We keep hearing from sports clubs, schools and smallholders whose turf is packed hard and won't take water or seed. They own a compact tractor and want a spike aerator roller for the back of it. Many of the tractors have no usable power shaft, so it has to work just by being driven along, at up to 8 km/h. Plan on 1,500 a year.

It must fit an ISO 730 Category 1 three-point hitch: 22 mm lower pins, links at 683 mm span, 19 mm top pin set 460 mm above the lower ones. Some owners have a Category 2 top link, 51 mm wide, with a reducing bush, and that should go on too. I want slits at least 60 mm deep, at least 50 per square metre in one pass, over a strip at least 1.5 m wide so that the wheel tracks get done. It can't be wider than 2.2 m overall, for gates. Apart from the roller itself, nothing should come within 100 mm of the turf while working. Reckon on a pull of 1 kN in steady work and 2 kN at the peak in firm ground.

We deliver it on a light trailer, so 125 kg at most as shipped. That's too light for dry ground, so one person must be able to add at least 130 kg on site without lifting heavy weights, and get rid of it afterwards. The small tractors lift 300 kg, so stay under that fully loaded. The same person hitches and unhitches alone on level ground. It lives outdoors or in an unheated shed, frost included, and should last 1,000 working hours.

**Design reasoning**

**What the brief turns into**

The ballast must come and go without lifting, so it is water, and frost means that it must drain. The empty machine comes to 117 kg: about 83 kg of drum and 34 kg of frame, hitch and bearings. With 153 L of water it is 270 kg, or 2,650 N. That gives these load cases:

- **Working:** 1,000 N of peak pull at each lower pin and each bearing, and half that in steady work.
- **Lifted full:** 1,325 N on each lower pin, taken as 1,350 N. Drum and water, 236 kg hanging 431 mm behind the pins, make 998 Nm, and the frame adds about 45 Nm. Over a 460 mm mast height the top link pulls 2,270 N, taken as 2,600 N.

**Decisions**

1. **The roller is the water tank.** An open rotor under a weight tray would need 130 kg of iron carried to it. A drum filled with concrete can't be emptied, and 166 L of it at 2.3 kg/L weighs 380 kg, over the lift limit. The drum is 1,800 mm long and 356 mm across, rolled from 3 mm S355, with 8 mm end plates.

2. **A U frame, open at the rear.** A closed rectangle would support the arms' free ends. It needs a second beam and longer arms, about 14 kg in all, which takes the machine to 131 kg. The U has a front beam and two side arms of 50.8 mm square S355 tube with a 4 mm wall. Lifted full, 1,160 N at each bearing puts 690 Nm into the beam, or 87 MPa at its bolt holes. The top link adds about 45 MPa on plan. At each corner a 10 mm plate is welded between the mitred ends. Without it the tube walls would distort there, to about 200 MPa beside the seam by my estimate. With it they stay square, and the arm's 36 MPa of bending and the beam's 21 MPa of shear combine to about 51 MPa. The nearest frame part clears the spike tips by 46 mm.

3. **Welded flat spikes, 150 of them.** Bolted spikes could be changed, but two bolts each would make 300 holes to seal in a tank. Each spike is 6.35 mm thick and 45 mm wide at the base, and stands 75 mm above the shell. Its width runs round the drum, so it cuts a slit along the line of travel. Twelve rows hold 13 and 12 spikes in turn at 140 mm pitch. Neighbouring rows are offset by 70 mm to spread the slits. The shell meeting the turf limits the depth.

4. **One through axle, 30 mm.** Two stubs would be lighter, but each would need lining up on its own. The bar passes through both end plates and is welded on both faces of each. It overhangs 76.5 mm to the bearing centre. Steady pull bends it by 500 N × 76.5 mm / 2,651 mm³ = ±14 MPa every turn, and peak pull by ±29 MPa. A 25 mm bar would raise this by a factor of 1.7, and its welds would last only about 280 hours of unbroken peak pull. The ends are turned down to 25 mm, which spares a larger bearing block. Their shoulders lie 18.5 mm from the bearing centres, where peak pull makes only ±12 MPa.

5. **Self-aligning bearings under the arms.** UCP205 pillow blocks tilt to absorb weld distortion. Their set screws locate the drum sideways. The M12 bolts pass through bare tube, so they get only 30 Nm, about 12 kN each.

6. **One port inside the rim.** The end plates sit 24 mm inside the drum's ends. The boss stands 5 mm proud and the plug 16 mm more, which leaves the plug 3 mm within the rim. The boss lies 9 mm from the shell, so turning the port down leaves about 2 L on level ground.

7. **A bolted A-frame that heels on a bar.** A 10 mm base carries the mast, two 45° braces and two top-link plates. Four M12 bolts at 60 Nm pull 25 kN each. When the top link pulls, the base heels on a bar welded to the beam's front, 33 mm ahead of the bolts. That holds 4 × 25 kN × 33 mm = 3.3 kNm against 2,600 N × 423 mm = 1.10 kNm. Heeling on the beam's own flat, 19.4 mm ahead, would hold only 1.9 kNm. An 8 mm plate under the beam leads the bolts' pull towards its side walls.

8. **Lugs and yoke to suit the links.** Each pair of 8 mm lugs leaves a 65 mm gap, from 323 to 388 mm off the middle, for links at the 683 mm span. The top yoke is 52 mm wide at the upper hole, for the Category 2 link on its bush.

9. **A sliding leg for parking.** The frame's weight lies ahead of the axle, so unhitched it would tip forward. The leg carries about 260 N. A cross pin holds it down for parking or 225 mm higher for work. An M8 bolt through the top of the leg rests on the socket when parked. Without it the leg would drop out if the pin were drawn with the machine lifted.

**Making 1,500 a year**

- **Spikes:** 225,000 a year justify a press tool. They are blanked from strip, with the base curved to the drum.
- **Shell:** laser-cut blank, rolled and seam welded. The seam runs between two spike rows.
- **Plates:** laser-cut, with finished holes no smaller than 0.8 of the thickness. The top-link holes are drilled in line after welding.
- **Tubes and seat bar:** sawn from stock, with bolt and pin holes drilled in a jig. The closed braces vent through 8 mm holes in the base.
- **Axle:** bright bar, cut off, its ends turned to 25 mm and chamfered. Its bearing seats are masked from the coat.
- **Weldments:** MIG in fixtures, then powder coated.
- **Bought:** bearings, fasteners, hitch pins, linch pins, stand pin and clip, weld boss, G1 plug and its seal, warning signs.

**Order of assembly**

1. Weld the boss into the port plate from the inner face and chase its thread. Weld both end plates to the axle and blend the outer beads.
2. Slide this spool into the sprung-open shell, strap the shell shut, and weld seam and rims.
3. Weld on the spikes, leak test and coat.
4. Weld and coat the frame, with its corner plates between the mitres, the A-frame and the stand.
5. Fit the plug and bearings, lower the frame on and bolt it. Centre the drum and tighten the set screws.
6. Bolt on the A-frame from below, through the plate under the beam, holding the nuts with an open spanner, because the braces leave no room for a socket over the outer ones. Fit the stand, then the bolt through the top of its leg, with a flat of head and nut toward the socket. Fit the hitch pins and stick on the warning signs.

**Check against the brief**

| Target | Verdict |
|---|---|
| Slits 60 mm deep | Spikes reach 75 mm; penetration in dry turf to be tested. Drum and water put only about 70 N on each spike in the ground, so if 60 mm isn't reached, the spikes must be made narrower |
| 50 slits/m² | Met: 75 rolling on the shell, 52 even if rolling on the tips |
| Strip 1.5 m | Met: 1,680 mm between outer slits |
| Width 2.2 m | Met: 1,970 mm |
| 100 mm above turf | Met: 139 mm at full depth, under the grease nipples |
| 125 kg as shipped | 117 kg as drawn, not yet shown as built: weld metal, coat and sheet tolerance (0.2 mm on the shell is 3 kg) must be added up and stay within the 8 kg left |
| 130 kg of ballast, removable | Met: 153 L, drained to about 2 L |
| 300 kg loaded | Met: 270 kg |
| Category 1 pins and span | Met: 22 and 19 mm pins; link ends 341.5 to 376.5 mm off the middle lie in the 323 to 388 mm gaps |
| Category 1 mast height, 460 mm | Met: 460 mm |
| Category 2 top link | Met: 52 mm yoke for a 51 mm link |
| One-person hitching | Stand and hand-fitted pins provided; to be tried |
| No power shaft | Met: the ground turns the drum |
| Pull of 1 kN, 2 kN at the peak | Axle at ±14 and ±29 MPa; its welds to be tested |
| 8 km/h, frost | To be tested; drain before frost, as 153 L would make about 167 L of ice in a 166 L drum |
| Kept outdoors | Coated outside. The drum's 3 mm wall is bare inside and stays wet after draining, so the plug must go back in: the air shut in can then rust away only about 0.007 mm on average each time |
| 1,000 hours | To be tested; the spikes can lose 15 mm to wear in up to 8,000 km, and need a harder steel if they lose more |

A 439 mm mast height would keep the A-frame 21 mm lower. The adjustable top link could still level the frame, but the lift geometry wouldn't be standard.

Weak spots:

- **Axle welds:** scaled up from the 25 mm bar, 280 h × 1.7³ makes about 1,380 hours of unbroken peak pull at 8 km/h. Steady pull should do no damage if the beads are blended. A break would drop the drum, so a test must bear this out.
- **Frame corners:** a bump that doubles the load makes 2 × 51 = 102 MPa in the plated corner. If the weld's edge doubles that again, it is about 200 MPa against a yield of 355 MPa. Strain gauges on a loaded machine must bear this out.
- **Bearing bolts:** overtightening crushes the arm.
- **Single port:** air leaves by the hole that water enters, which slows filling.
- **Spikes:** they are sharp, and a damaged one must be cut off and rewelded. Warning signs on the outer face of each arm and the rear of the mast tell people to keep off them, as is usual on ground-driven aerators. They are printed film, 35 mm wide, and aren't drawn.

design.py (build123d, millimetres) builds the pieces and their assembly, and ends with product, the parts list, where each made piece names the folder of its shop programs. Its other words: bodies: what moves as one, the first standing still; joins: how the copies of a body hold; joints: a tree, each at 0 in the pose drawn; after: joints that move first; holds_by: the pair that keeps a setting, or hand, or load; stops: copies that meet at the end of a range; rolls: how it runs on the floor; order: each copy with the way it comes from, and how far; show: about six seconds of the product at work; comes_out: pulls right out; along: threaded on before the wire is fixed; bends: pressed aside as the other moves; digs: goes into the ground; carries: the load of its use; yearly: how many are made in a year; spec: the ratings, loads, sizes and flows of such a product.

FILE: design.py
"""Drum spike aerator, 6 ft, for a three-point hitch. The axle lies along x and the tractor is toward +y."""
from math import atan, cos, degrees, hypot, radians, sin, sqrt

from build123d import *


# Drum
DRUM_L, DRUM_R = 1800, 178
SHELL_T = 3
SEAM_GAP = 1  # root gap that the lengthwise weld fills; weld beads are not drawn
SEAM_ANGLE = 55  # from the top toward the rear, clear of the nearest row's fillets
RECESS = 24
END_T = 8
WELD_PLAY = 0.4  # on the diameter: axle and boss in end plate, and end plate in the shell once that is strapped shut
AXLE_D, AXLE_L = 30, 1948  # it ends at the bearings' collars, whose set screws locate the drum
JOURNAL_D, JOURNAL_L = 25, 40  # its ends, turned down for the bearings; the shoulders stay 4 clear of them
AXLE_CHAMFER = 1  # leads into end plates and bearings, and eases the shoulders' corners
SPIKE_H, SPIKE_W, SPIKE_T, SPIKE_TIP_R = 78, 45, 6.35, 1  # 1/4 in plate; height to the point, before it is rounded
SPIKE_PITCH, ROWS, LONG_ROW = 140, 12, 13
ROW_STEP = 360 / ROWS
SPIKE_HEEL = DRUM_R - sqrt(DRUM_R**2 - (SPIKE_W / 2) ** 2)  # how far its corners reach down round the shell
TIP_CENTRE = DRUM_R + SPIKE_H - SPIKE_TIP_R * hypot(SPIKE_H + SPIKE_HEEL, SPIKE_W / 2) / (SPIKE_W / 2)
AXLE_Z = TIP_CENTRE * cos(radians(ROW_STEP / 2)) + SPIKE_TIP_R  # parked on two rows
END_X = DRUM_L / 2 - RECESS

# Fill port, ISO 228 G1: a stock weld socket and plug. The drum holds 166 litres and fills to 153 on level ground;
# it drains to 2 litres there, and to 0.1 with the far end raised 3 degrees.
PORT_D, PORT_PITCH = 33.25, 25.4 / 11
BOSS_D, BOSS_H, BOSS_GAP = 40, 20, 9  # the gap is to the shell
BOSS_PROUD = 5  # it is let through the plate, so that the torch passes over it to the rim's seam
PORT_OFFSET = DRUM_R - SHELL_T - BOSS_GAP - BOSS_D / 2
PLUG_AF, PLUG_HEAD, PLUG_COLLAR, PLUG_L = 27, 11, 5, 16  # the hexagon lies within the drum's rim, and takes a socket or ring spanner
PLUG_NECK_D, PLUG_NECK_L = 30.3, 3
SEAL_D, SEAL_BORE, SEAL_T = 35.8, 29.7, 2
SEAL_SEAT_D, SEAL_SEAT_DEPTH = 38, 1.6  # the collar seats on the boss at 20% squeeze

# Pillow block UCP205 and the M12 bolts, class 8.8 with full-height class 8 lock nuts.
# Torque: 60 Nm on the A-frame, 30 Nm on the bearings, whose bolts bear on the bare arm.
BLOCK_L, BLOCK_W, BLOCK_H, BLOCK_FOOT = 140, 38, 36.5, 15
BLOCK_R, BLOCK_BODY_W = 34, 23
RING_D, RING_IN, RING_OUT, SET_SCREW_X = 34, 14.3, 19.8, 15
BLOCK_BOLTS, NIPPLE_ANGLE = 105, 145
BOLT_D, BOLT_L, BOLT_HOLE = 12, 90, 13.5
WASHER_D, WASHER_BORE, WASHER_T = 24, 13, 2.5
SET_SCREW_SEATS = [Rot(a, 0, 0) * Pos(SET_SCREW_X, 0, JOURNAL_D / 2 + 6) for a in (120, 240)]
NIPPLE_SEAT = Rot(NIPPLE_ANGLE, 0, 0) * Pos(0, 0, BLOCK_R + 1)

# Frame
TUBE, WALL, TUBE_R = 50.8, 3.2, 5
FRAME_WALL, FRAME_R = 4, 6  # of beam and arms, whose plated mitres carry the lifted drum
PLATE_T, EDGE_R = 8, 2  # corners of cut plates are eased for the coat
ARM_X, ARM_TAIL, BEAM_Y = 952.5, 70, 322  # tube centres, and the arm's length behind the axle
MITRE_CUT = TUBE * sqrt(2)
CORNER_T, CORNER_PROUD = 10, 5  # plates between the mitred ends, proud all round for fillet welds
MITRE_BACK = CORNER_T / sqrt(2)  # how much each tube is shortened for them
FRAME_Z = AXLE_Z + BLOCK_H + TUBE / 2
FRAME_TOP, FRAME_FRONT = FRAME_Z + TUBE / 2, BEAM_Y + TUBE / 2

# Lower hitch: ISO 730 Category 1 clevises, 65 wide, which take the links at the 683 span
LUG_X, CLEVIS = 315, 65
LUG_L, LUG_REACH, LUG_DROP = 108, 84, 12  # the pin lies below the beam's middle
LUG_NOSE_L, LUG_NOSE_H = 20, 8  # the clipped front corners
LUG_ROOT = 40
LUG_W = LUG_ROOT + 2 * LUG_DROP  # at the pin
LOWER_PIN_D, LOWER_HOLE = 22, 22.7  # 22.5 once coated
LOWER_PIN_GRIP, LINCH_LEAN = 89, 50  # head to linch pin, which lies close inside the inner lug with its head leaning forward
LINCH_HOLE, LINCH_D, LINCH_L, LINCH_HEAD, LINCH_RING_D, LINCH_WIRE = 12, 11, 45, 12, 50, 3.4
RING_SHUT, RING_OPEN = 9, 170  # a linch ring's angle to its shank
RING_AJAR = {1: 22, 2: 22, 3: 90}  # on the left, right and top pin

# A-frame
BASE_L, BASE_T, BASE_BOLT_PITCH = 550, 10, 108
BASE_REAR, BASE_FRONT = 30, 33  # from the line of bolts: a land for the welds on both sides
SEAT_H = 45  # a bar on the beam's front, on which the base heels when the top link pulls
CLAMP_L, CLAMP_W = 400, 48  # under the beam; it leads the bolts' pull into the side walls
MAST_H, BRACE_RISE = 323, 245  # the braces stand at 45 degrees
VENT_D, DRAIN_AT = 8, 10
LINK_L, LINK_LEAN, LINK_ROOT, LINK_CORNER = 190, 50, 288, 6  # root: height above the base
# Top yoke: ISO 730 Category 1, 460 above the lower pins.
# It is wide enough for a Category 2 link on a reducing bush, and so has no larger hole
YOKE, TOP_HOLES_AT = 52, (112, 163)
TOP_PIN_D, TOP_HOLE, TOP_PIN_GRIP = 19, 19.5, 120
SPLAY = degrees(atan((YOKE - TUBE) / 2 / TOP_HOLES_AT[-1]))  # the plates are welded with a spacing block at the top hole
BASE_TOP, CLAMP_Z = FRAME_TOP + BASE_T, FRAME_TOP - TUBE - PLATE_T
BRACE_RUN = BRACE_RISE - MITRE_CUT / 2  # of its centre line
BRACE_L = BRACE_RUN * sqrt(2)

# Parking stand
SOCKET, SOCKET_L, SOCKET_WALL, STAND_R = 31.75, 156, 2.5, 4
SOCKET_DROP, SOCKET_HOLE_AT = 40, 20  # how far it hangs below the beam, and its pin hole above that end
LEG, LEG_L, FOOT, FOOT_CORNER = 25.4, 406, 80, 10
STAND_PIN_D, STAND_PIN_L, STAND_PIN_GRIP, STAND_HOLE, CLIP_WIRE = 10, 40, 35.5, 11, 2.5
BEAD_ROOM = 8  # between socket and raised foot, for the foot's weld
STAND_Y = FRAME_FRONT + BASE_T + SOCKET / 2
SOCKET_Z = FRAME_Z - TUBE / 2 - SOCKET_DROP
STAND_LIFT = SOCKET_Z - PLATE_T  # until the foot meets the socket
LEG_HOLES = (SOCKET_HOLE_AT + STAND_LIFT, SOCKET_HOLE_AT + BEAD_ROOM)  # parked, working
KEEPER_D, KEEPER_L, KEEPER_AF, KEEPER_HOLE = 8, 40, 13, 9  # an M8 bolt through the leg's top, which keeps it in the socket
KEEPER_Z = SOCKET_Z + SOCKET_L + KEEPER_AF / 2  # parked, its head and nut rest on the socket

BELOW, ABOVE = (Align.CENTER, Align.CENTER, Align.MAX), (Align.CENTER, Align.CENTER, Align.MIN)
BLOCK_BOLT_YS = (-BLOCK_BOLTS / 2, BLOCK_BOLTS / 2)
BASE_BOLT_XS = [(k - 1.5) * BASE_BOLT_PITCH for k in range(4)]
VENT_XS = (-TUBE / 2 - BRACE_RUN, TUBE / 2 + BRACE_RUN)


def square_tube(side, wall, radius):
    with BuildSketch() as section:
        RectangleRounded(side, side, radius)
        RectangleRounded(side - 2 * wall, side - 2 * wall, radius - wall, mode=Mode.SUBTRACT)
    return section.sketch


def make_shell():
    """Along x, with the seam underneath."""
    with BuildPart() as shell:
        with BuildSketch(Plane.YZ):
            Circle(DRUM_R)
            Circle(DRUM_R - SHELL_T, mode=Mode.SUBTRACT)
            with Locations((0, -DRUM_R)):
                Rectangle(SEAM_GAP, 4 * SHELL_T, align=(Align.MAX, Align.CENTER), mode=Mode.SUBTRACT)
        extrude(amount=DRUM_L / 2, both=True)
    return shell.part


def make_end_plate():
    with BuildPart() as plate:
        with BuildSketch():
            Circle(DRUM_R - SHELL_T - WELD_PLAY / 2)
            Circle((AXLE_D + WELD_PLAY) / 2, mode=Mode.SUBTRACT)
        extrude(amount=END_T)
    return plate.part


def make_port_plate():
    with BuildPart() as plate:
        add(make_end_plate())
        with Locations((0, PORT_OFFSET)):
            Hole((BOSS_D + WELD_PLAY) / 2)
    return plate.part


def make_spike():
    """Points along +y; its base is hollowed to sit on the shell."""
    with BuildPart() as spike:
        with BuildSketch() as outline:
            Polygon((-SPIKE_W / 2, -SPIKE_HEEL), (SPIKE_W / 2, -SPIKE_HEEL), (0, SPIKE_H), align=None)
            fillet(outline.vertices().sort_by(Axis.Y)[-1], SPIKE_TIP_R)
            with Locations((0, -DRUM_R)):
                Circle(DRUM_R, mode=Mode.SUBTRACT)
        extrude(amount=SPIKE_T / 2, both=True)
    return spike.part


def make_axle():
    """Bright bar, its ends turned down to a slip fit in the 25 mm bore of the inserts."""
    with BuildPart() as axle:
        Cylinder(AXLE_D / 2, AXLE_L - 2 * JOURNAL_L, rotation=(0, 90, 0))
        Cylinder(JOURNAL_D / 2, AXLE_L, rotation=(0, 90, 0))
        chamfer(axle.edges().filter_by(GeomType.CIRCLE), AXLE_CHAMFER)
    return axle.part


def make_beam():
    """Along x, mitred toward the arms."""
    with BuildPart() as beam:
        with BuildSketch(Plane.YZ):
            add(square_tube(TUBE, FRAME_WALL, FRAME_R))
        extrude(amount=ARM_X + TUBE, both=True)
        for side in (-1, 1):
            split(bisect_by=Plane((side * (ARM_X - MITRE_BACK), 0, 0), z_dir=(-side, 1, 0)))
        with Locations([(x, 0) for x in BASE_BOLT_XS]):
            Hole(BOLT_HOLE / 2)
    return beam.part


def make_arm():
    """Along y from the axle; turned over, it serves on the left."""
    with BuildPart() as arm:
        with BuildSketch(Plane.XZ.offset(ARM_TAIL)):
            add(square_tube(TUBE, FRAME_WALL, FRAME_R))
        extrude(amount=-(ARM_TAIL + BEAM_Y + TUBE))
        split(bisect_by=Plane((0, BEAM_Y - MITRE_BACK, 0), z_dir=(1, -1, 0)))
        with Locations([(0, y) for y in BLOCK_BOLT_YS]):
            Hole(BOLT_HOLE / 2)
    return arm.part


def make_corner_plate():
    """Upright along x; it keeps the tubes square where beam and arm meet."""
    with BuildPart() as plate:
        with BuildSketch(Plane.XZ):
            RectangleRounded(MITRE_CUT + 2 * CORNER_PROUD, TUBE + 2 * CORNER_PROUD, EDGE_R)
        extrude(amount=CORNER_T / 2, both=True)
    return plate.part


def make_seat_bar():
    """Welded along both edges, flush with the beam's top; it also stands the socket off from the A-frame."""
    with BuildPart() as bar:
        Box(BASE_L, BASE_T, SEAT_H)
    return bar.part


def make_lug():
    """Along x from the beam: a level top edge, and an underside that falls to the eye."""
    top, bottom, nose = LUG_ROOT / 2, LUG_ROOT / 2 - LUG_W, LUG_L - LUG_NOSE_L
    with BuildPart() as lug:
        with BuildSketch() as outline:
            Polygon((0, -top), (LUG_REACH - LUG_NOSE_L, bottom), (nose, bottom), (LUG_L, bottom + LUG_NOSE_H),
                    (LUG_L, top - LUG_NOSE_H), (nose, top), (0, top), align=None)
            fillet(outline.vertices().filter_by_position(Axis.X, 1, LUG_L), EDGE_R)
        extrude(amount=PLATE_T)
        with Locations((LUG_REACH, -LUG_DROP)):
            Hole(LOWER_HOLE / 2)
    return lug.part


def make_hitch_base():
    with BuildPart() as base:
        with BuildSketch(), Locations((0, (BASE_FRONT - BASE_REAR) / 2)):
            RectangleRounded(BASE_L, BASE_FRONT + BASE_REAR, EDGE_R)
        extrude(amount=BASE_T)
        with Locations([(x, 0) for x in BASE_BOLT_XS]):
            Hole(BOLT_HOLE / 2)
        with Locations([(x, 0) for x in VENT_XS]):
            Hole(VENT_D / 2)  # vent the braces for welding
    return base.part


def make_clamp_plate():
    with BuildPart() as plate:
        with BuildSketch():
            RectangleRounded(CLAMP_L, CLAMP_W, 5)
        extrude(amount=PLATE_T)
        with Locations([(x, 0) for x in BASE_BOLT_XS]):
            Hole(BOLT_HOLE / 2)
    return plate.part


def make_mast():
    with BuildPart() as mast:
        with BuildSketch():
            add(square_tube(TUBE, WALL, TUBE_R))
        extrude(amount=MAST_H)
        with Locations(Plane.YZ.offset(TUBE / 2) * Pos(0, DRAIN_AT)):
            Hole(VENT_D / 2, 2 * WALL)  # lets rain out
    return mast.part


def make_brace():
    """Along x, with its long side up."""
    with BuildPart() as brace:
        with BuildSketch(Plane.YZ):
            add(square_tube(TUBE, WALL, TUBE_R))
        extrude(amount=BRACE_L / 2 + TUBE, both=True)
        for side in (-1, 1):
            split(bisect_by=Plane((side * BRACE_L / 2, 0, 0), z_dir=(-side, 0, 1)))
    return brace.part


def make_link_plate():
    """The pair is drilled in line after welding."""
    with BuildPart() as plate:
        with BuildSketch() as outline:
            Rectangle(LINK_L, TUBE, align=(Align.MIN, Align.CENTER))
            fillet(outline.vertices().group_by(Axis.X)[-1], LINK_CORNER)
        extrude(amount=PLATE_T)
        with Locations([(x, 0) for x in TOP_HOLES_AT]):
            Hole(TOP_HOLE / 2)
    return plate.part


def make_stand_socket():
    with BuildPart() as socket:
        with BuildSketch():
            add(square_tube(SOCKET, SOCKET_WALL, STAND_R))
        extrude(amount=SOCKET_L)
        with Locations(Plane.YZ * Pos(0, SOCKET_HOLE_AT)):
            Hole(STAND_HOLE / 2)
    return socket.part


def make_stand_leg():
    with BuildPart() as leg:
        with BuildSketch():
            add(square_tube(LEG, WALL, STAND_R))
        extrude(amount=LEG_L)
        with Locations(Plane.YZ * Pos(0, KEEPER_Z - PLATE_T)):
            Hole(KEEPER_HOLE / 2)
        with Locations([Plane.YZ * Pos(0, z) for z in LEG_HOLES]):
            Hole(STAND_HOLE / 2)
    return leg.part


def make_stand_foot():
    with BuildPart() as foot:
        with BuildSketch():
            RectangleRounded(FOOT, FOOT, FOOT_CORNER)
        extrude(amount=PLATE_T)
        Hole(VENT_D / 2)
    return foot.part


# Bought parts
def make_fill_boss():
    with BuildPart() as boss:
        Cylinder(BOSS_D / 2, BOSS_H, align=ABOVE)
        Hole(PORT_D / 2)
    return boss.part


def make_plug():
    """The collar bears on z = 0, and has a groove for the washer."""
    with BuildPart() as plug:
        Cylinder(BOSS_D / 2, PLUG_COLLAR, align=ABOVE)
        Cylinder(SEAL_SEAT_D / 2, SEAL_SEAT_DEPTH, align=ABOVE, mode=Mode.SUBTRACT)
        with BuildSketch(Plane.XY.offset(PLUG_COLLAR)):
            RegularPolygon(PLUG_AF / 2, 6, major_radius=False)
        extrude(amount=PLUG_HEAD)
        Cylinder(PLUG_NECK_D / 2, 2 * PLUG_NECK_L)
        with Locations((0, 0, -PLUG_NECK_L)):
            Cylinder(PORT_D / 2, PLUG_L - PLUG_NECK_L, align=BELOW)
        chamfer(plug.edges().sort_by(Axis.Z)[0], 1.5)
    return plug.part


def make_plug_washer():
    """Stretched into the plug's neck, so that it comes out with the plug."""
    with BuildPart() as washer:
        Cylinder(SEAL_D / 2, SEAL_T, align=ABOVE)
        Hole(SEAL_BORE / 2)
    return washer.part


def make_pillow_block():
    """Housing with outer ring and seals: the axle along x, the foot up."""
    with BuildPart() as block:
        with BuildSketch(Plane.YZ):
            Circle(BLOCK_R)
            Rectangle(2 * BLOCK_R, BLOCK_H, align=(Align.CENTER, Align.MIN))
        extrude(amount=BLOCK_BODY_W / 2, both=True)
        with BuildSketch(Plane.XY.offset(BLOCK_H)):
            RectangleRounded(BLOCK_W, BLOCK_L, 8)
            with Locations([(0, y) for y in BLOCK_BOLT_YS]):
                SlotOverall(19, 13, rotation=90, mode=Mode.SUBTRACT)
        extrude(amount=-BLOCK_FOOT)
        with Locations(Plane.YZ.offset(BLOCK_W / 2), Plane.ZY.offset(BLOCK_W / 2)):
            CounterBoreHole(RING_D / 2 + 0.05, 24, 10.5)
        with Locations(NIPPLE_SEAT):
            Cylinder(5, 2, align=BELOW)
            Hole(3, 6)
    return block.part


def make_bearing_ring():
    """The insert's inner ring, with its collar toward +x."""
    with BuildPart() as ring:
        with BuildSketch(Plane.YZ.offset(-RING_IN)):
            Circle(RING_D / 2)
            Circle(JOURNAL_D / 2 + 0.01, mode=Mode.SUBTRACT)
        extrude(amount=RING_IN + RING_OUT)
        with Locations(SET_SCREW_SEATS):
            Hole(3, 8)
    return ring.part


def make_set_screw():
    with BuildPart() as screw:
        Cylinder(3, 6, align=BELOW)
        chamfer(screw.edges().sort_by(Axis.Z)[0], 0.6)
        with BuildSketch():
            RegularPolygon(1.5, 6, major_radius=False)
        extrude(amount=-2.3, mode=Mode.SUBTRACT)
    return screw.part


def make_grease_nipple():
    with BuildPart() as nipple:
        with BuildSketch():
            RegularPolygon(3.5, 6, major_radius=False)
        extrude(amount=3)
        Cylinder(3, 5, align=BELOW)
        Cylinder(2.2, 8, align=ABOVE)
        with Locations((0, 0, 8)):
            Sphere(3.25)
    return nipple.part


def make_washer():
    with BuildPart() as washer:
        Cylinder(WASHER_D / 2, WASHER_T, align=ABOVE)
        Hole(WASHER_BORE / 2)
    return washer.part


def hexagon_m12(height):
    with BuildPart() as head:
        Cylinder(10.4, height, align=ABOVE)
        chamfer(head.edges().filter_by(GeomType.CIRCLE), 1.2)
        with BuildSketch():
            RegularPolygon(9, 6, major_radius=False)
        extrude(amount=height, mode=Mode.INTERSECT)
    return head.part


def make_bolt():
    with BuildPart() as bolt:
        Cylinder(BOLT_D / 2, BOLT_L, align=BELOW)
        chamfer(bolt.edges().sort_by(Axis.Z)[0], 0.6)
        add(hexagon_m12(7.5))
    return bolt.part


def make_lock_nut():
    with BuildPart() as nut:
        add(hexagon_m12(10.8))
        with Locations((0, 0, 10.8)):
            Cone(8.45, 7.2, 3.6, align=ABOVE)
        Hole(BOLT_D / 2)
    return nut.part


def make_keeper_bolt():
    with BuildPart() as bolt:
        Cylinder(KEEPER_D / 2, KEEPER_L, align=BELOW)
        with BuildSketch():
            RegularPolygon(KEEPER_AF / 2, 6, major_radius=False)
        extrude(amount=5.3)
    return bolt.part


def make_keeper_nut():
    with BuildPart() as nut:
        with BuildSketch():
            RegularPolygon(KEEPER_AF / 2, 6, major_radius=False)
        extrude(amount=9.5)
        Hole(KEEPER_D / 2)
    return nut.part


def make_hitch_pin(d, grip):
    """The head bears on x = 0; the upright linch hole lies at x = -grip."""
    with BuildPart() as pin:
        with BuildSketch():
            tip = -grip - LINCH_HOLE / 2 - 0.4 * d
            Polygon((tip, 0), (0.4 * d, 0), (0.4 * d, 0.55 * d), (0.3 * d, 0.65 * d), (0, 0.65 * d), (0, 0.5 * d), (tip + 0.25 * d, 0.5 * d), (tip, 0.35 * d), align=None)
        revolve(axis=Axis.X)
        with Locations((-grip, 0, 0)):
            Hole(LINCH_HOLE / 2)
    return pin.part


def make_stand_pin():
    """ISO 2341 B; it lies like a hitch pin."""
    with BuildPart() as pin:
        with Locations(Plane.YZ):
            Cylinder(9, 4, align=ABOVE)
            Cylinder(STAND_PIN_D / 2, STAND_PIN_L, align=BELOW)
        chamfer(pin.edges().sort_by(Axis.X)[0], 2)
        with Locations((-STAND_PIN_GRIP, 0, 0)):
            Hole(1.6)
    return pin.part


def make_linch_pin():
    """The ring's pivot lies along y at the origin; the shank points to -z."""
    with BuildPart() as pin:
        Cylinder(LINCH_D / 2, LINCH_L + LINCH_HEAD / 2, align=BELOW)
        chamfer(pin.edges().sort_by(Axis.Z)[0], 1)
        Box(LINCH_HEAD, LINCH_HEAD + 3, LINCH_HEAD)
        with Locations(Plane.XZ):
            Hole(LINCH_WIRE / 2 + 1.2)
    return pin.part


def make_linch_ring():
    with BuildPart() as ring:
        with Locations((0, 0, -LINCH_RING_D / 2)):
            Torus(LINCH_RING_D / 2, LINCH_WIRE / 2, rotation=(0, 90, 0))
    return ring.part


def make_r_clip():
    """The straight leg runs along z through the pin; the waved leg hugs it."""
    with BuildPart() as clip:
        hug = (STAND_PIN_D + CLIP_WIRE) / 2
        with BuildLine(Plane.YZ) as wire:
            FilletPolyline((0, -14), (0, 32), (14, 32), (14, 18), (3.5, 8), (hug + 0.2, 0), (3.5, -8), (7, -13), radius=4)
        with BuildSketch(Plane.XY.offset(-14)):
            Circle(CLIP_WIRE / 2)
        sweep(path=wire.line)
    return clip.part


# Places
DRUM = Pos(0, 0, AXLE_Z)
ENDS = [DRUM * Rot(0, 0, 180), DRUM]  # left and right, each with +x outward
ROW_ANGLES = [(row - 0.5) * ROW_STEP for row in range(ROWS)]
SPIKES = [(row, (k - (n - 1) / 2) * SPIKE_PITCH) for row in range(ROWS) for n in [LONG_ROW - row % 2] for k in range(n)]
UPRIGHT = Location(Plane.YZ)  # a plate in the y-z plane, its thickness toward +x
PORT = DRUM * Pos(END_X + BOSS_PROUD - BOSS_H, 0, PORT_OFFSET) * UPRIGHT
BLOCK_BOLT_XYS = [(side * ARM_X, y) for side in (-1, 1) for y in BLOCK_BOLT_YS]
BASE_BOLT_XYS = [(x, BEAM_Y) for x in BASE_BOLT_XS]
NUT_SEATS = [Pos(x, y, FRAME_TOP) for x, y in BLOCK_BOLT_XYS] + [Pos(x, y, BASE_TOP) for x, y in BASE_BOLT_XYS]
BLOCK_FOOT_Z = AXLE_Z + BLOCK_H - BLOCK_FOOT
LUG_XS = [side * (LUG_X + PLATE_T / 2 + k * (CLEVIS + PLATE_T)) for side in (-1, 1) for k in (0, 1)]

LOWER_PINS = [Pos(0, FRAME_FRONT + LUG_REACH, FRAME_Z - LUG_DROP) * Rot(-LINCH_LEAN, 0, a) * Pos(LUG_X + CLEVIS + 2 * PLATE_T, 0, 0)
              for a in (180, 0)]
LINK = Pos(0, BEAM_Y, BASE_TOP + LINK_ROOT) * Rot(LINK_LEAN, 0, 0)
TOP_PIN = Pos((LINK * Pos(TOP_PIN_GRIP / 2, TOP_HOLES_AT[-1], 0)).position)
LINCHES = [*(pin * Pos(-LOWER_PIN_GRIP, 0, (LOWER_PIN_D + LINCH_HEAD) / 2) for pin in LOWER_PINS),
           TOP_PIN * Pos(-TOP_PIN_GRIP, 0, (TOP_PIN_D + LINCH_HEAD) / 2)]  # all head up, so that none drops out while its ring is open
STAND_PIN = Pos(SOCKET / 2, STAND_Y, SOCKET_Z + SOCKET_HOLE_AT) * Rot(-90, 0, 0)

if __name__ == "__main__":
    spike, arm, lug, brace, link_plate = make_spike(), make_arm(), make_lug(), make_brace(), make_link_plate()
    corner_plate = make_corner_plate()
    block, ring, set_screw, nipple = make_pillow_block(), make_bearing_ring(), make_set_screw(), make_grease_nipple()
    bolt, washer, nut = make_bolt(), make_washer(), make_lock_nut()
    lower_pin, linch_pin, linch_ring = make_hitch_pin(LOWER_PIN_D, LOWER_PIN_GRIP), make_linch_pin(), make_linch_ring()

    assembly = Compound(children=[
        Pos(0, BEAM_Y, FRAME_Z) * make_beam(),  # Beam-1
        Pos(-ARM_X, 0, FRAME_Z) * Rot(0, 180, 0) * arm,  # Arm-1
        Pos(ARM_X, 0, FRAME_Z) * arm,  # Arm-2
        *[Pos(side * ARM_X, BEAM_Y, FRAME_Z) * Rot(0, 0, side * 45) * corner_plate for side in (-1, 1)],  # Corner plate
        Pos(0, FRAME_FRONT + BASE_T / 2, FRAME_TOP - SEAT_H / 2) * make_seat_bar(),  # Seat bar-1
        *[Pos(x - PLATE_T / 2, FRAME_FRONT, FRAME_Z) * UPRIGHT * lug for x in LUG_XS],  # Lug
        Pos(0, STAND_Y, SOCKET_Z) * make_stand_socket(),  # Stand socket-1
        Pos(0, BEAM_Y, FRAME_TOP) * make_hitch_base(),  # Hitch base-1
        Pos(0, BEAM_Y, BASE_TOP) * make_mast(),  # Mast-1
        *[Pos(side * (TUBE + BRACE_RUN) / 2, BEAM_Y, BASE_TOP + BRACE_RUN / 2) * Rot(0, side * 45, 0) * brace for side in (-1, 1)],  # Brace
        *[LINK * Rot(0, a, 0) * Pos(-TUBE / 2, 0, 0) * Rot(0, 0, SPLAY) * Pos(-PLATE_T, 0, 0) * UPRIGHT * link_plate for a in (0, 180)],  # Link plate
        DRUM * Rot(SEAM_ANGLE + 180, 0, 0) * make_shell(),  # Shell-1
        DRUM * Pos(-END_X, 0, 0) * UPRIGHT * make_end_plate(),  # End plate-1
        DRUM * Pos(END_X - END_T, 0, 0) * UPRIGHT * make_port_plate(),  # Port plate-1
        DRUM * make_axle(),  # Axle-1
        *[DRUM * Rot(ROW_ANGLES[row], 0, 0) * Pos(x, 0, DRUM_R) * UPRIGHT * spike for row, x in SPIKES],  # Spike
        PORT * make_fill_boss(),  # Fill boss-1
        PORT * Pos(0, 0, BOSS_H) * make_plug_washer(),  # Plug washer-1
        PORT * Pos(0, 0, BOSS_H) * make_plug(),  # Plug-1
        *[DRUM * Pos(side * ARM_X, 0, 0) * block for side in (-1, 1)],  # Pillow block
        *[end * Pos(ARM_X, 0, 0) * ring for end in ENDS],  # Bearing ring
        *[end * Pos(ARM_X, 0, 0) * seat * set_screw for end in ENDS for seat in SET_SCREW_SEATS],  # Set screw
        *[DRUM * Pos(side * ARM_X, 0, 0) * NIPPLE_SEAT * nipple for side in (-1, 1)],  # Grease nipple
        Pos(0, BEAM_Y, CLAMP_Z) * make_clamp_plate(),  # Clamp plate-1
        *[Pos(x, y, BLOCK_FOOT_Z - WASHER_T) * Rot(180, 0, 0) * bolt for x, y in BLOCK_BOLT_XYS],  # Bolt
        *[Pos(x, y, CLAMP_Z) * Rot(180, 0, 0) * bolt for x, y in BASE_BOLT_XYS],  # Bolt
        *[seat * washer for seat in NUT_SEATS],  # Washer
        *[Pos(x, y, BLOCK_FOOT_Z - WASHER_T) * washer for x, y in BLOCK_BOLT_XYS],  # Washer
        *[seat * Pos(0, 0, WASHER_T) * nut for seat in NUT_SEATS],  # Lock nut
        *[place * lower_pin for place in LOWER_PINS],  # Lower pin
        TOP_PIN * make_hitch_pin(TOP_PIN_D, TOP_PIN_GRIP),  # Top pin-1
        *[place * linch_pin for place in LINCHES],  # Linch pin
        *[place * Rot(0, RING_AJAR[k], 0) * linch_ring for k, place in enumerate(LINCHES, 1)],  # Linch ring
        Pos(0, STAND_Y, PLATE_T) * make_stand_leg(),  # Stand leg-1
        Pos(0, STAND_Y, 0) * make_stand_foot(),  # Stand foot-1
        Pos(LEG / 2, STAND_Y, KEEPER_Z) * UPRIGHT * make_keeper_bolt(),  # Keeper bolt-1
        Pos(-LEG / 2, STAND_Y, KEEPER_Z) * Rot(0, 0, 180) * UPRIGHT * make_keeper_nut(),  # Keeper nut-1
        STAND_PIN * make_stand_pin(),  # Stand pin-1
        STAND_PIN * Pos(-STAND_PIN_GRIP, 0, 0) * make_r_clip(),  # R-clip-1
    ])


def copies(name, *numbers):
    return [f"{name}-{k}" for k in numbers]


def made(name, finish, material="mild steel S235"):
    return {name: {"folder": name.lower().replace(" ", "_"), "material": material, "finish": finish}}


def bought(name, sold_as, finish="zinc steel", **more):
    return {name: {"bought": sold_as, "finish": finish, "material": "steel", **more}}


def thread(male, d, pitch, start, end, place=Location()):
    return {"male": male, "d": d, "pitch": pitch, "from": (place * Pos(0, 0, start)).position, "to": (place * Pos(0, 0, end)).position}


def put(names, way, travel):
    return {"put": names, "from": way, "travel": travel}


S355 = "structural steel S355"
TAN, BLACK = "#c9b06b paint", "#101214 paint"  # powder coat; the closed drum takes it on the outside only
UP, DOWN, LEFT, RIGHT, FRONT = [0, 0, 1], [0, 0, -1], [-1, 0, 0], [1, 0, 0], [0, 1, 0]
REAR = [0, -1, 0]
SPIKE_ROWS = [[f"Spike-{k}" for k, (r, _) in enumerate(SPIKES, 1) if r == row] for row in range(ROWS)]
ALL_SPIKES = sum(SPIKE_ROWS, [])
CLIP_PULL, PIN_PULL, LINCH_PULL, HITCH_PULL = 40, 50, 90, 130
PLUG_UNSCREWED = 360 * PLUG_L / PORT_PITCH
TOP_PIN_FLOAT = (TOP_PIN_GRIP - YOKE) / 2 - PLATE_T
# Each hitch pin: its copy, its place, how far it goes in until its head bears, and the plate that it bears on
HITCH_PINS = {1: ("Lower pin-1", LOWER_PINS[0], 0, "Lug-2"), 2: ("Lower pin-2", LOWER_PINS[1], 0, "Lug-4"),
              3: ("Top pin-1", TOP_PIN, -TOP_PIN_FLOAT, "Link plate-2")}
BEARING = "pillow block UCP205, 25 mm bore"
LINCH = "linch pin 11 x 45 with spring ring"

product = {
    "name": "Drum spike aerator",
    "yearly": 1500,
    "pieces": {
        **made("Beam", TAN, S355), **made("Arm", TAN, S355), **made("Mast", TAN, S355), **made("Brace", TAN, S355),
        **made("Lug", TAN, S355), **made("Hitch base", TAN, S355), **made("Clamp plate", TAN, S355), **made("Link plate", TAN, S355),
        **made("Corner plate", TAN, S355), **made("Seat bar", TAN), **made("Stand socket", TAN), **made("Stand leg", TAN), **made("Stand foot", TAN),
        **made("Shell", BLACK, S355), **made("End plate", BLACK, S355), **made("Port plate", BLACK, S355),
        **made("Spike", BLACK, S355), **made("Axle", BLACK, S355),
        **bought("Fill boss", "weld-on half socket EN 10241, 1 in", BLACK, threads=[thread(False, PORT_D, PORT_PITCH, BOSS_H, 0)]),
        **bought("Plug", "screw plug DIN 910 G1, with seal groove", "brass", material="brass",
                 threads=[thread(True, PORT_D, PORT_PITCH, -PLUG_NECK_L, -PLUG_L)]),
        **bought("Plug washer", "profile seal DIN 3869 G1, EPDM", "black rubber", material="rubber EPDM"),
        **bought("Pillow block", BEARING, BLACK, material="cast iron", threads=[thread(False, 6, 1, 0, -6, NIPPLE_SEAT)]),
        **bought("Bearing ring", BEARING, "steel", threads=[thread(False, 6, 0.75, 0, -6, seat) for seat in SET_SCREW_SEATS]),
        # A nipple and two set screws are supplied with each pillow block
        **bought("Grease nipple", "grease nipple DIN 71412 A M6", threads=[thread(True, 6, 1, 0, -5)]),
        **bought("Set screw", "cup point set screw M6 x 0.75 x 6", "blackened steel", threads=[thread(True, 6, 0.75, 0, -6)]),
        "Bolt": {"bought": "ISO4017 M12x90"},
        "Washer": {"bought": "ISO7089 M12"},
        "Keeper bolt": {"bought": "ISO4017 M8x40"},
        **bought("Keeper nut", "nylon-insert nut ISO 7040 M8, class 8", threads=[thread(False, KEEPER_D, 1.25, 0, 7.2)]),
        **bought("Lock nut", "nylon-insert nut ISO 7040 M12, class 8", threads=[thread(False, BOLT_D, 1.75, 0, 10.8)]),
        **bought("Lower pin", "Category 1 lower link pin 22, usable length 83"),
        **bought("Top pin", "Category 1 top link pin 19, usable length 114"),
        **bought("Linch pin", LINCH), **bought("Linch ring", LINCH, material="spring steel"),
        **bought("Stand pin", "clevis pin ISO 2341 B 10 x 40"),
        **bought("R-clip", "R-clip 2.5 x 50", material="spring steel", flexible=True),
    },
    "bodies": {
        "frame": ["Beam-1"],
        "drum": ["Shell-1", "End plate-1", "Port plate-1", "Axle-1", "Fill boss-1", *ALL_SPIKES,
                 *copies("Bearing ring", 1, 2), *copies("Set screw", 1, 2, 3, 4)],
        "plug": ["Plug-1", "Plug washer-1"],
        "stand": ["Stand leg-1", "Stand foot-1", "Keeper bolt-1", "Keeper nut-1"],
        "stand pin": ["Stand pin-1"],
        "clip": ["R-clip-1"],
        **{f"hitch pin {k}": [pin] for k, (pin, *_) in HITCH_PINS.items()},
        **{f"linch {k}": [f"Linch pin-{k}"] for k in HITCH_PINS},
        **{f"ring {k}": [f"Linch ring-{k}"] for k in HITCH_PINS},
    },
    # All welds are MIG; the shell's own seam and those of the end plates, axle and boss are continuous and watertight.
    "joins": [
        *[["Beam-1", c, "weld"] for c in (*copies("Corner plate", 1, 2), "Seat bar-1", *copies("Lug", 1, 2, 3, 4))],
        *[[f"Corner plate-{k}", f"Arm-{k}", "weld"] for k in (1, 2)],
        ["Seat bar-1", "Stand socket-1", "weld"],
        *[["Hitch base-1", c, "weld"] for c in ("Mast-1", "Brace-1", "Brace-2")],
        *[["Mast-1", c, "weld"] for c in ("Brace-1", "Brace-2", "Link plate-1", "Link plate-2")],
        *[[a, b, "weld"] for a in ("Shell-1", "Axle-1") for b in ("End plate-1", "Port plate-1")],
        *[[c, "Shell-1", "weld"] for c in ALL_SPIKES],
        ["Port plate-1", "Fill boss-1", "weld"],
        ["Stand leg-1", "Stand foot-1", "weld"],
    ],
    "joints": [
        {"name": "drum", "type": "hinge", "on": "frame", "moves": "drum", "at": DRUM.position, "axis": LEFT},
        {"name": "plug", "type": "screw", "on": "drum", "moves": "plug", "at": PORT.position, "axis": RIGHT, "pitch": PORT_PITCH,
         "range": [0, PLUG_UNSCREWED], "comes_out": True},
        {"name": "clip", "type": "slide", "on": "stand pin", "moves": "clip", "at": STAND_PIN.position, "axis": FRONT, "range": [0, CLIP_PULL],
         "comes_out": True, "holds_by": ["R-clip-1", "Stand pin-1"]},
        {"name": "stand pin", "type": "slide", "on": "frame", "moves": "stand pin", "at": STAND_PIN.position, "axis": RIGHT, "range": [0, PIN_PULL],
         "comes_out": True, "after": {"clip": CLIP_PULL}},
        # The range starts on the ground, where the keeper bolt also stops the unpinned leg when the machine is lifted
        {"name": "stand", "type": "slide", "on": "frame", "moves": "stand", "at": [0, STAND_Y, FRAME_Z], "axis": UP, "range": [0, STAND_LIFT],
         "after": {"clip": CLIP_PULL, "stand pin": PIN_PULL}, "holds_by": ["Stand pin-1", "Stand leg-1"]},
        # The hitch pins are also free to turn in their holes
        *[{"name": f"hitch pin {k}", "type": "slide", "on": "frame", "moves": f"hitch pin {k}", "at": place.position, "axis": place.x_axis.direction,
           "range": [home, HITCH_PULL], "comes_out": True, "after": {f"linch {k}": LINCH_PULL}} for k, (_, place, home, _) in HITCH_PINS.items()],
        *[{"name": f"linch {k}", "type": "slide", "on": f"hitch pin {k}", "moves": f"linch {k}", "at": place.position, "axis": place.z_axis.direction,
           "range": [0, LINCH_PULL], "comes_out": True} for k, place in enumerate(LINCHES, 1)],
        # A ring's own spring throws it shut or open, past a dead centre
        *[{"name": f"ring {k}", "type": "hinge", "on": f"linch {k}", "moves": f"ring {k}", "at": place.position, "axis": -place.y_axis.direction,
           "range": [RING_AJAR[k] - RING_OPEN, RING_AJAR[k] - RING_SHUT], "holds_by": [f"Linch ring-{k}", f"Linch pin-{k}"]}
          for k, place in enumerate(LINCHES, 1)],
    ],
    "stops": [
        {"joint": "stand", "at": 0, "between": ["Keeper bolt-1", "Stand socket-1"]},
        {"joint": "stand", "at": STAND_LIFT, "between": ["Stand foot-1", "Stand socket-1"]},  # the foot's weld bead meets it 3 sooner
        *[{"joint": f"hitch pin {k}", "at": home, "between": [pin, plate]} for k, (pin, _, home, plate) in HITCH_PINS.items()],
        *[{"joint": f"linch {k}", "at": 0, "between": [f"Linch pin-{k}", pin]} for k, (pin, *_) in HITCH_PINS.items()],
    ],
    "bends": [["R-clip-1", "Stand pin-1"]],
    "digs": ALL_SPIKES,
    "rolls": {"along": FRONT, "wheels": [["drum", *ALL_SPIKES]]},
    "carries": [{"on": ["Shell-1"], "newtons": 1650}],  # a full fill of water
    "spec": {
        "size": [1970, None, 790],  # the width is over the corner plates
        "grams": 117000,
        "use": "outdoor",
        # One port both fills and drains: the flow ends inside the drum
        "flows": [{"of": "water", "bar": 0.1, "in": (PORT * Pos(0, 0, BOSS_H - 4)).position, "out": (PORT * Pos(0, 0, -100)).position,
                   "open": {"plug": PLUG_UNSCREWED}, "shut": {"plug": 0}, "bore": 25}],
        "loads": [
            *[{"on": pin, "newtons": 1000, "way": FRONT} for pin in copies("Lower pin", 1, 2)],  # peak draft; the steady draft is about half
            *[{"on": pin, "newtons": 1350, "way": UP} for pin in copies("Lower pin", 1, 2)],  # lifted full
            {"on": "Top pin-1", "newtons": 2600, "way": FRONT},  # lifted full
        ],
    },
    "order": [
        # The boss is welded on the plate's inner face, with the plate on a spacer, and its thread is then chased.
        # Each plate is welded to the axle on both faces, and the outer bead blended, before the spool goes into the shell.
        # The shell comes off the rolls sprung open; it is strapped shut round the plates, and only then are seam and rims welded.
        {"group": "ported end", "steps": [{"put": ["Port plate-1"]}, put(["Fill boss-1"], RIGHT, 30)]},
        {"group": "spool", "steps": [{"put": ["Axle-1"]}, put(["End plate-1"], LEFT, 140), put(["@ported end"], RIGHT, 140)]},
        {"group": "drum", "steps": [
            {"put": ["Shell-1"]}, put(["@spool"], RIGHT, AXLE_L),
            *[put(row, [0, -sin(radians(a)), cos(radians(a))], 30) for row, a in zip(SPIKE_ROWS, ROW_ANGLES)]]},
        {"group": "frame", "steps": [
            {"put": ["Beam-1"]}, put(copies("Corner plate", 1, 2), REAR, 40), put(copies("Arm", 1, 2), REAR, 80),
            put([*copies("Lug", 1, 2, 3, 4), "Seat bar-1"], FRONT, 40), put(["Stand socket-1"], FRONT, 40)]},
        {"group": "A-frame", "steps": [
            {"put": ["Hitch base-1"]}, put(["Mast-1"], UP, 40), put(["Brace-1"], LEFT, 60), put(["Brace-2"], RIGHT, 60),
            put(["Link plate-1"], LEFT, 30), put(["Link plate-2"], RIGHT, 30)]},
        {"group": "stand", "steps": [{"put": ["Stand foot-1"]}, put(["Stand leg-1"], UP, 30)]},
        # The four weldments are coated before they come together
        {"put": ["@drum"]},
        {"group": "plug", "steps": [{"put": ["Plug-1"]}, put(["Plug washer-1"], LEFT, 25)]}, put(["@plug"], RIGHT, 30),
        *[put([f"Pillow block-{k}", f"Bearing ring-{k}"], way, 80) for k, way in ((1, LEFT), (2, RIGHT))],
        put(copies("Grease nipple", 1, 2), NIPPLE_SEAT.z_axis.direction, 20),
        put(["@frame"], UP, 300),
        put(copies("Washer", 9, 10, 11, 12), DOWN, 60), put(copies("Bolt", 1, 2, 3, 4), DOWN, 110),
        put(copies("Washer", 1, 2, 3, 4), UP, 30), put(copies("Lock nut", 1, 2, 3, 4), UP, 30),
        *[put([f"Set screw-{k}"], (end * seat).z_axis.direction, 20) for k, (end, seat) in enumerate([(e, s) for e in ENDS for s in SET_SCREW_SEATS], 1)],
        # The A-frame's nuts are held with an open spanner while the bolts are screwed up from below
        put(["@A-frame"], UP, 100), put(copies("Washer", 5, 6, 7, 8), FRONT, 50), put(copies("Lock nut", 5, 6, 7, 8), FRONT, 50),
        put(["Clamp plate-1"], DOWN, 60), put(copies("Bolt", 5, 6, 7, 8), DOWN, 110),
        put(["@stand"], DOWN, 180), put(["Keeper bolt-1"], RIGHT, 50), put(["Keeper nut-1"], LEFT, 30),
        put(["Stand pin-1"], RIGHT, PIN_PULL), put(["R-clip-1"], FRONT, CLIP_PULL),
        *[put([pin], place.x_axis.direction, 150) for pin, place, *_ in HITCH_PINS.values()],
        *[put([f"Linch pin-{k}", f"Linch ring-{k}"], place.z_axis.direction, 60) for k, place in enumerate(LINCHES, 1)],
    ],
    "show": [
        {"move": {**{f"ring {k}": RING_AJAR[k] - RING_SHUT for k in HITCH_PINS}, "clip": CLIP_PULL}, "seconds": 0.5},
        {"move": {"stand pin": PIN_PULL}, "seconds": 0.4},
        {"move": {"stand": STAND_LIFT - BEAD_ROOM}, "seconds": 1},
        {"move": {"stand pin": 0}, "seconds": 0.4},
        {"move": {"clip": 0}, "seconds": 0.3},
        {"move": {"roll": 1600}, "seconds": 4, "steady": True},
    ],
}
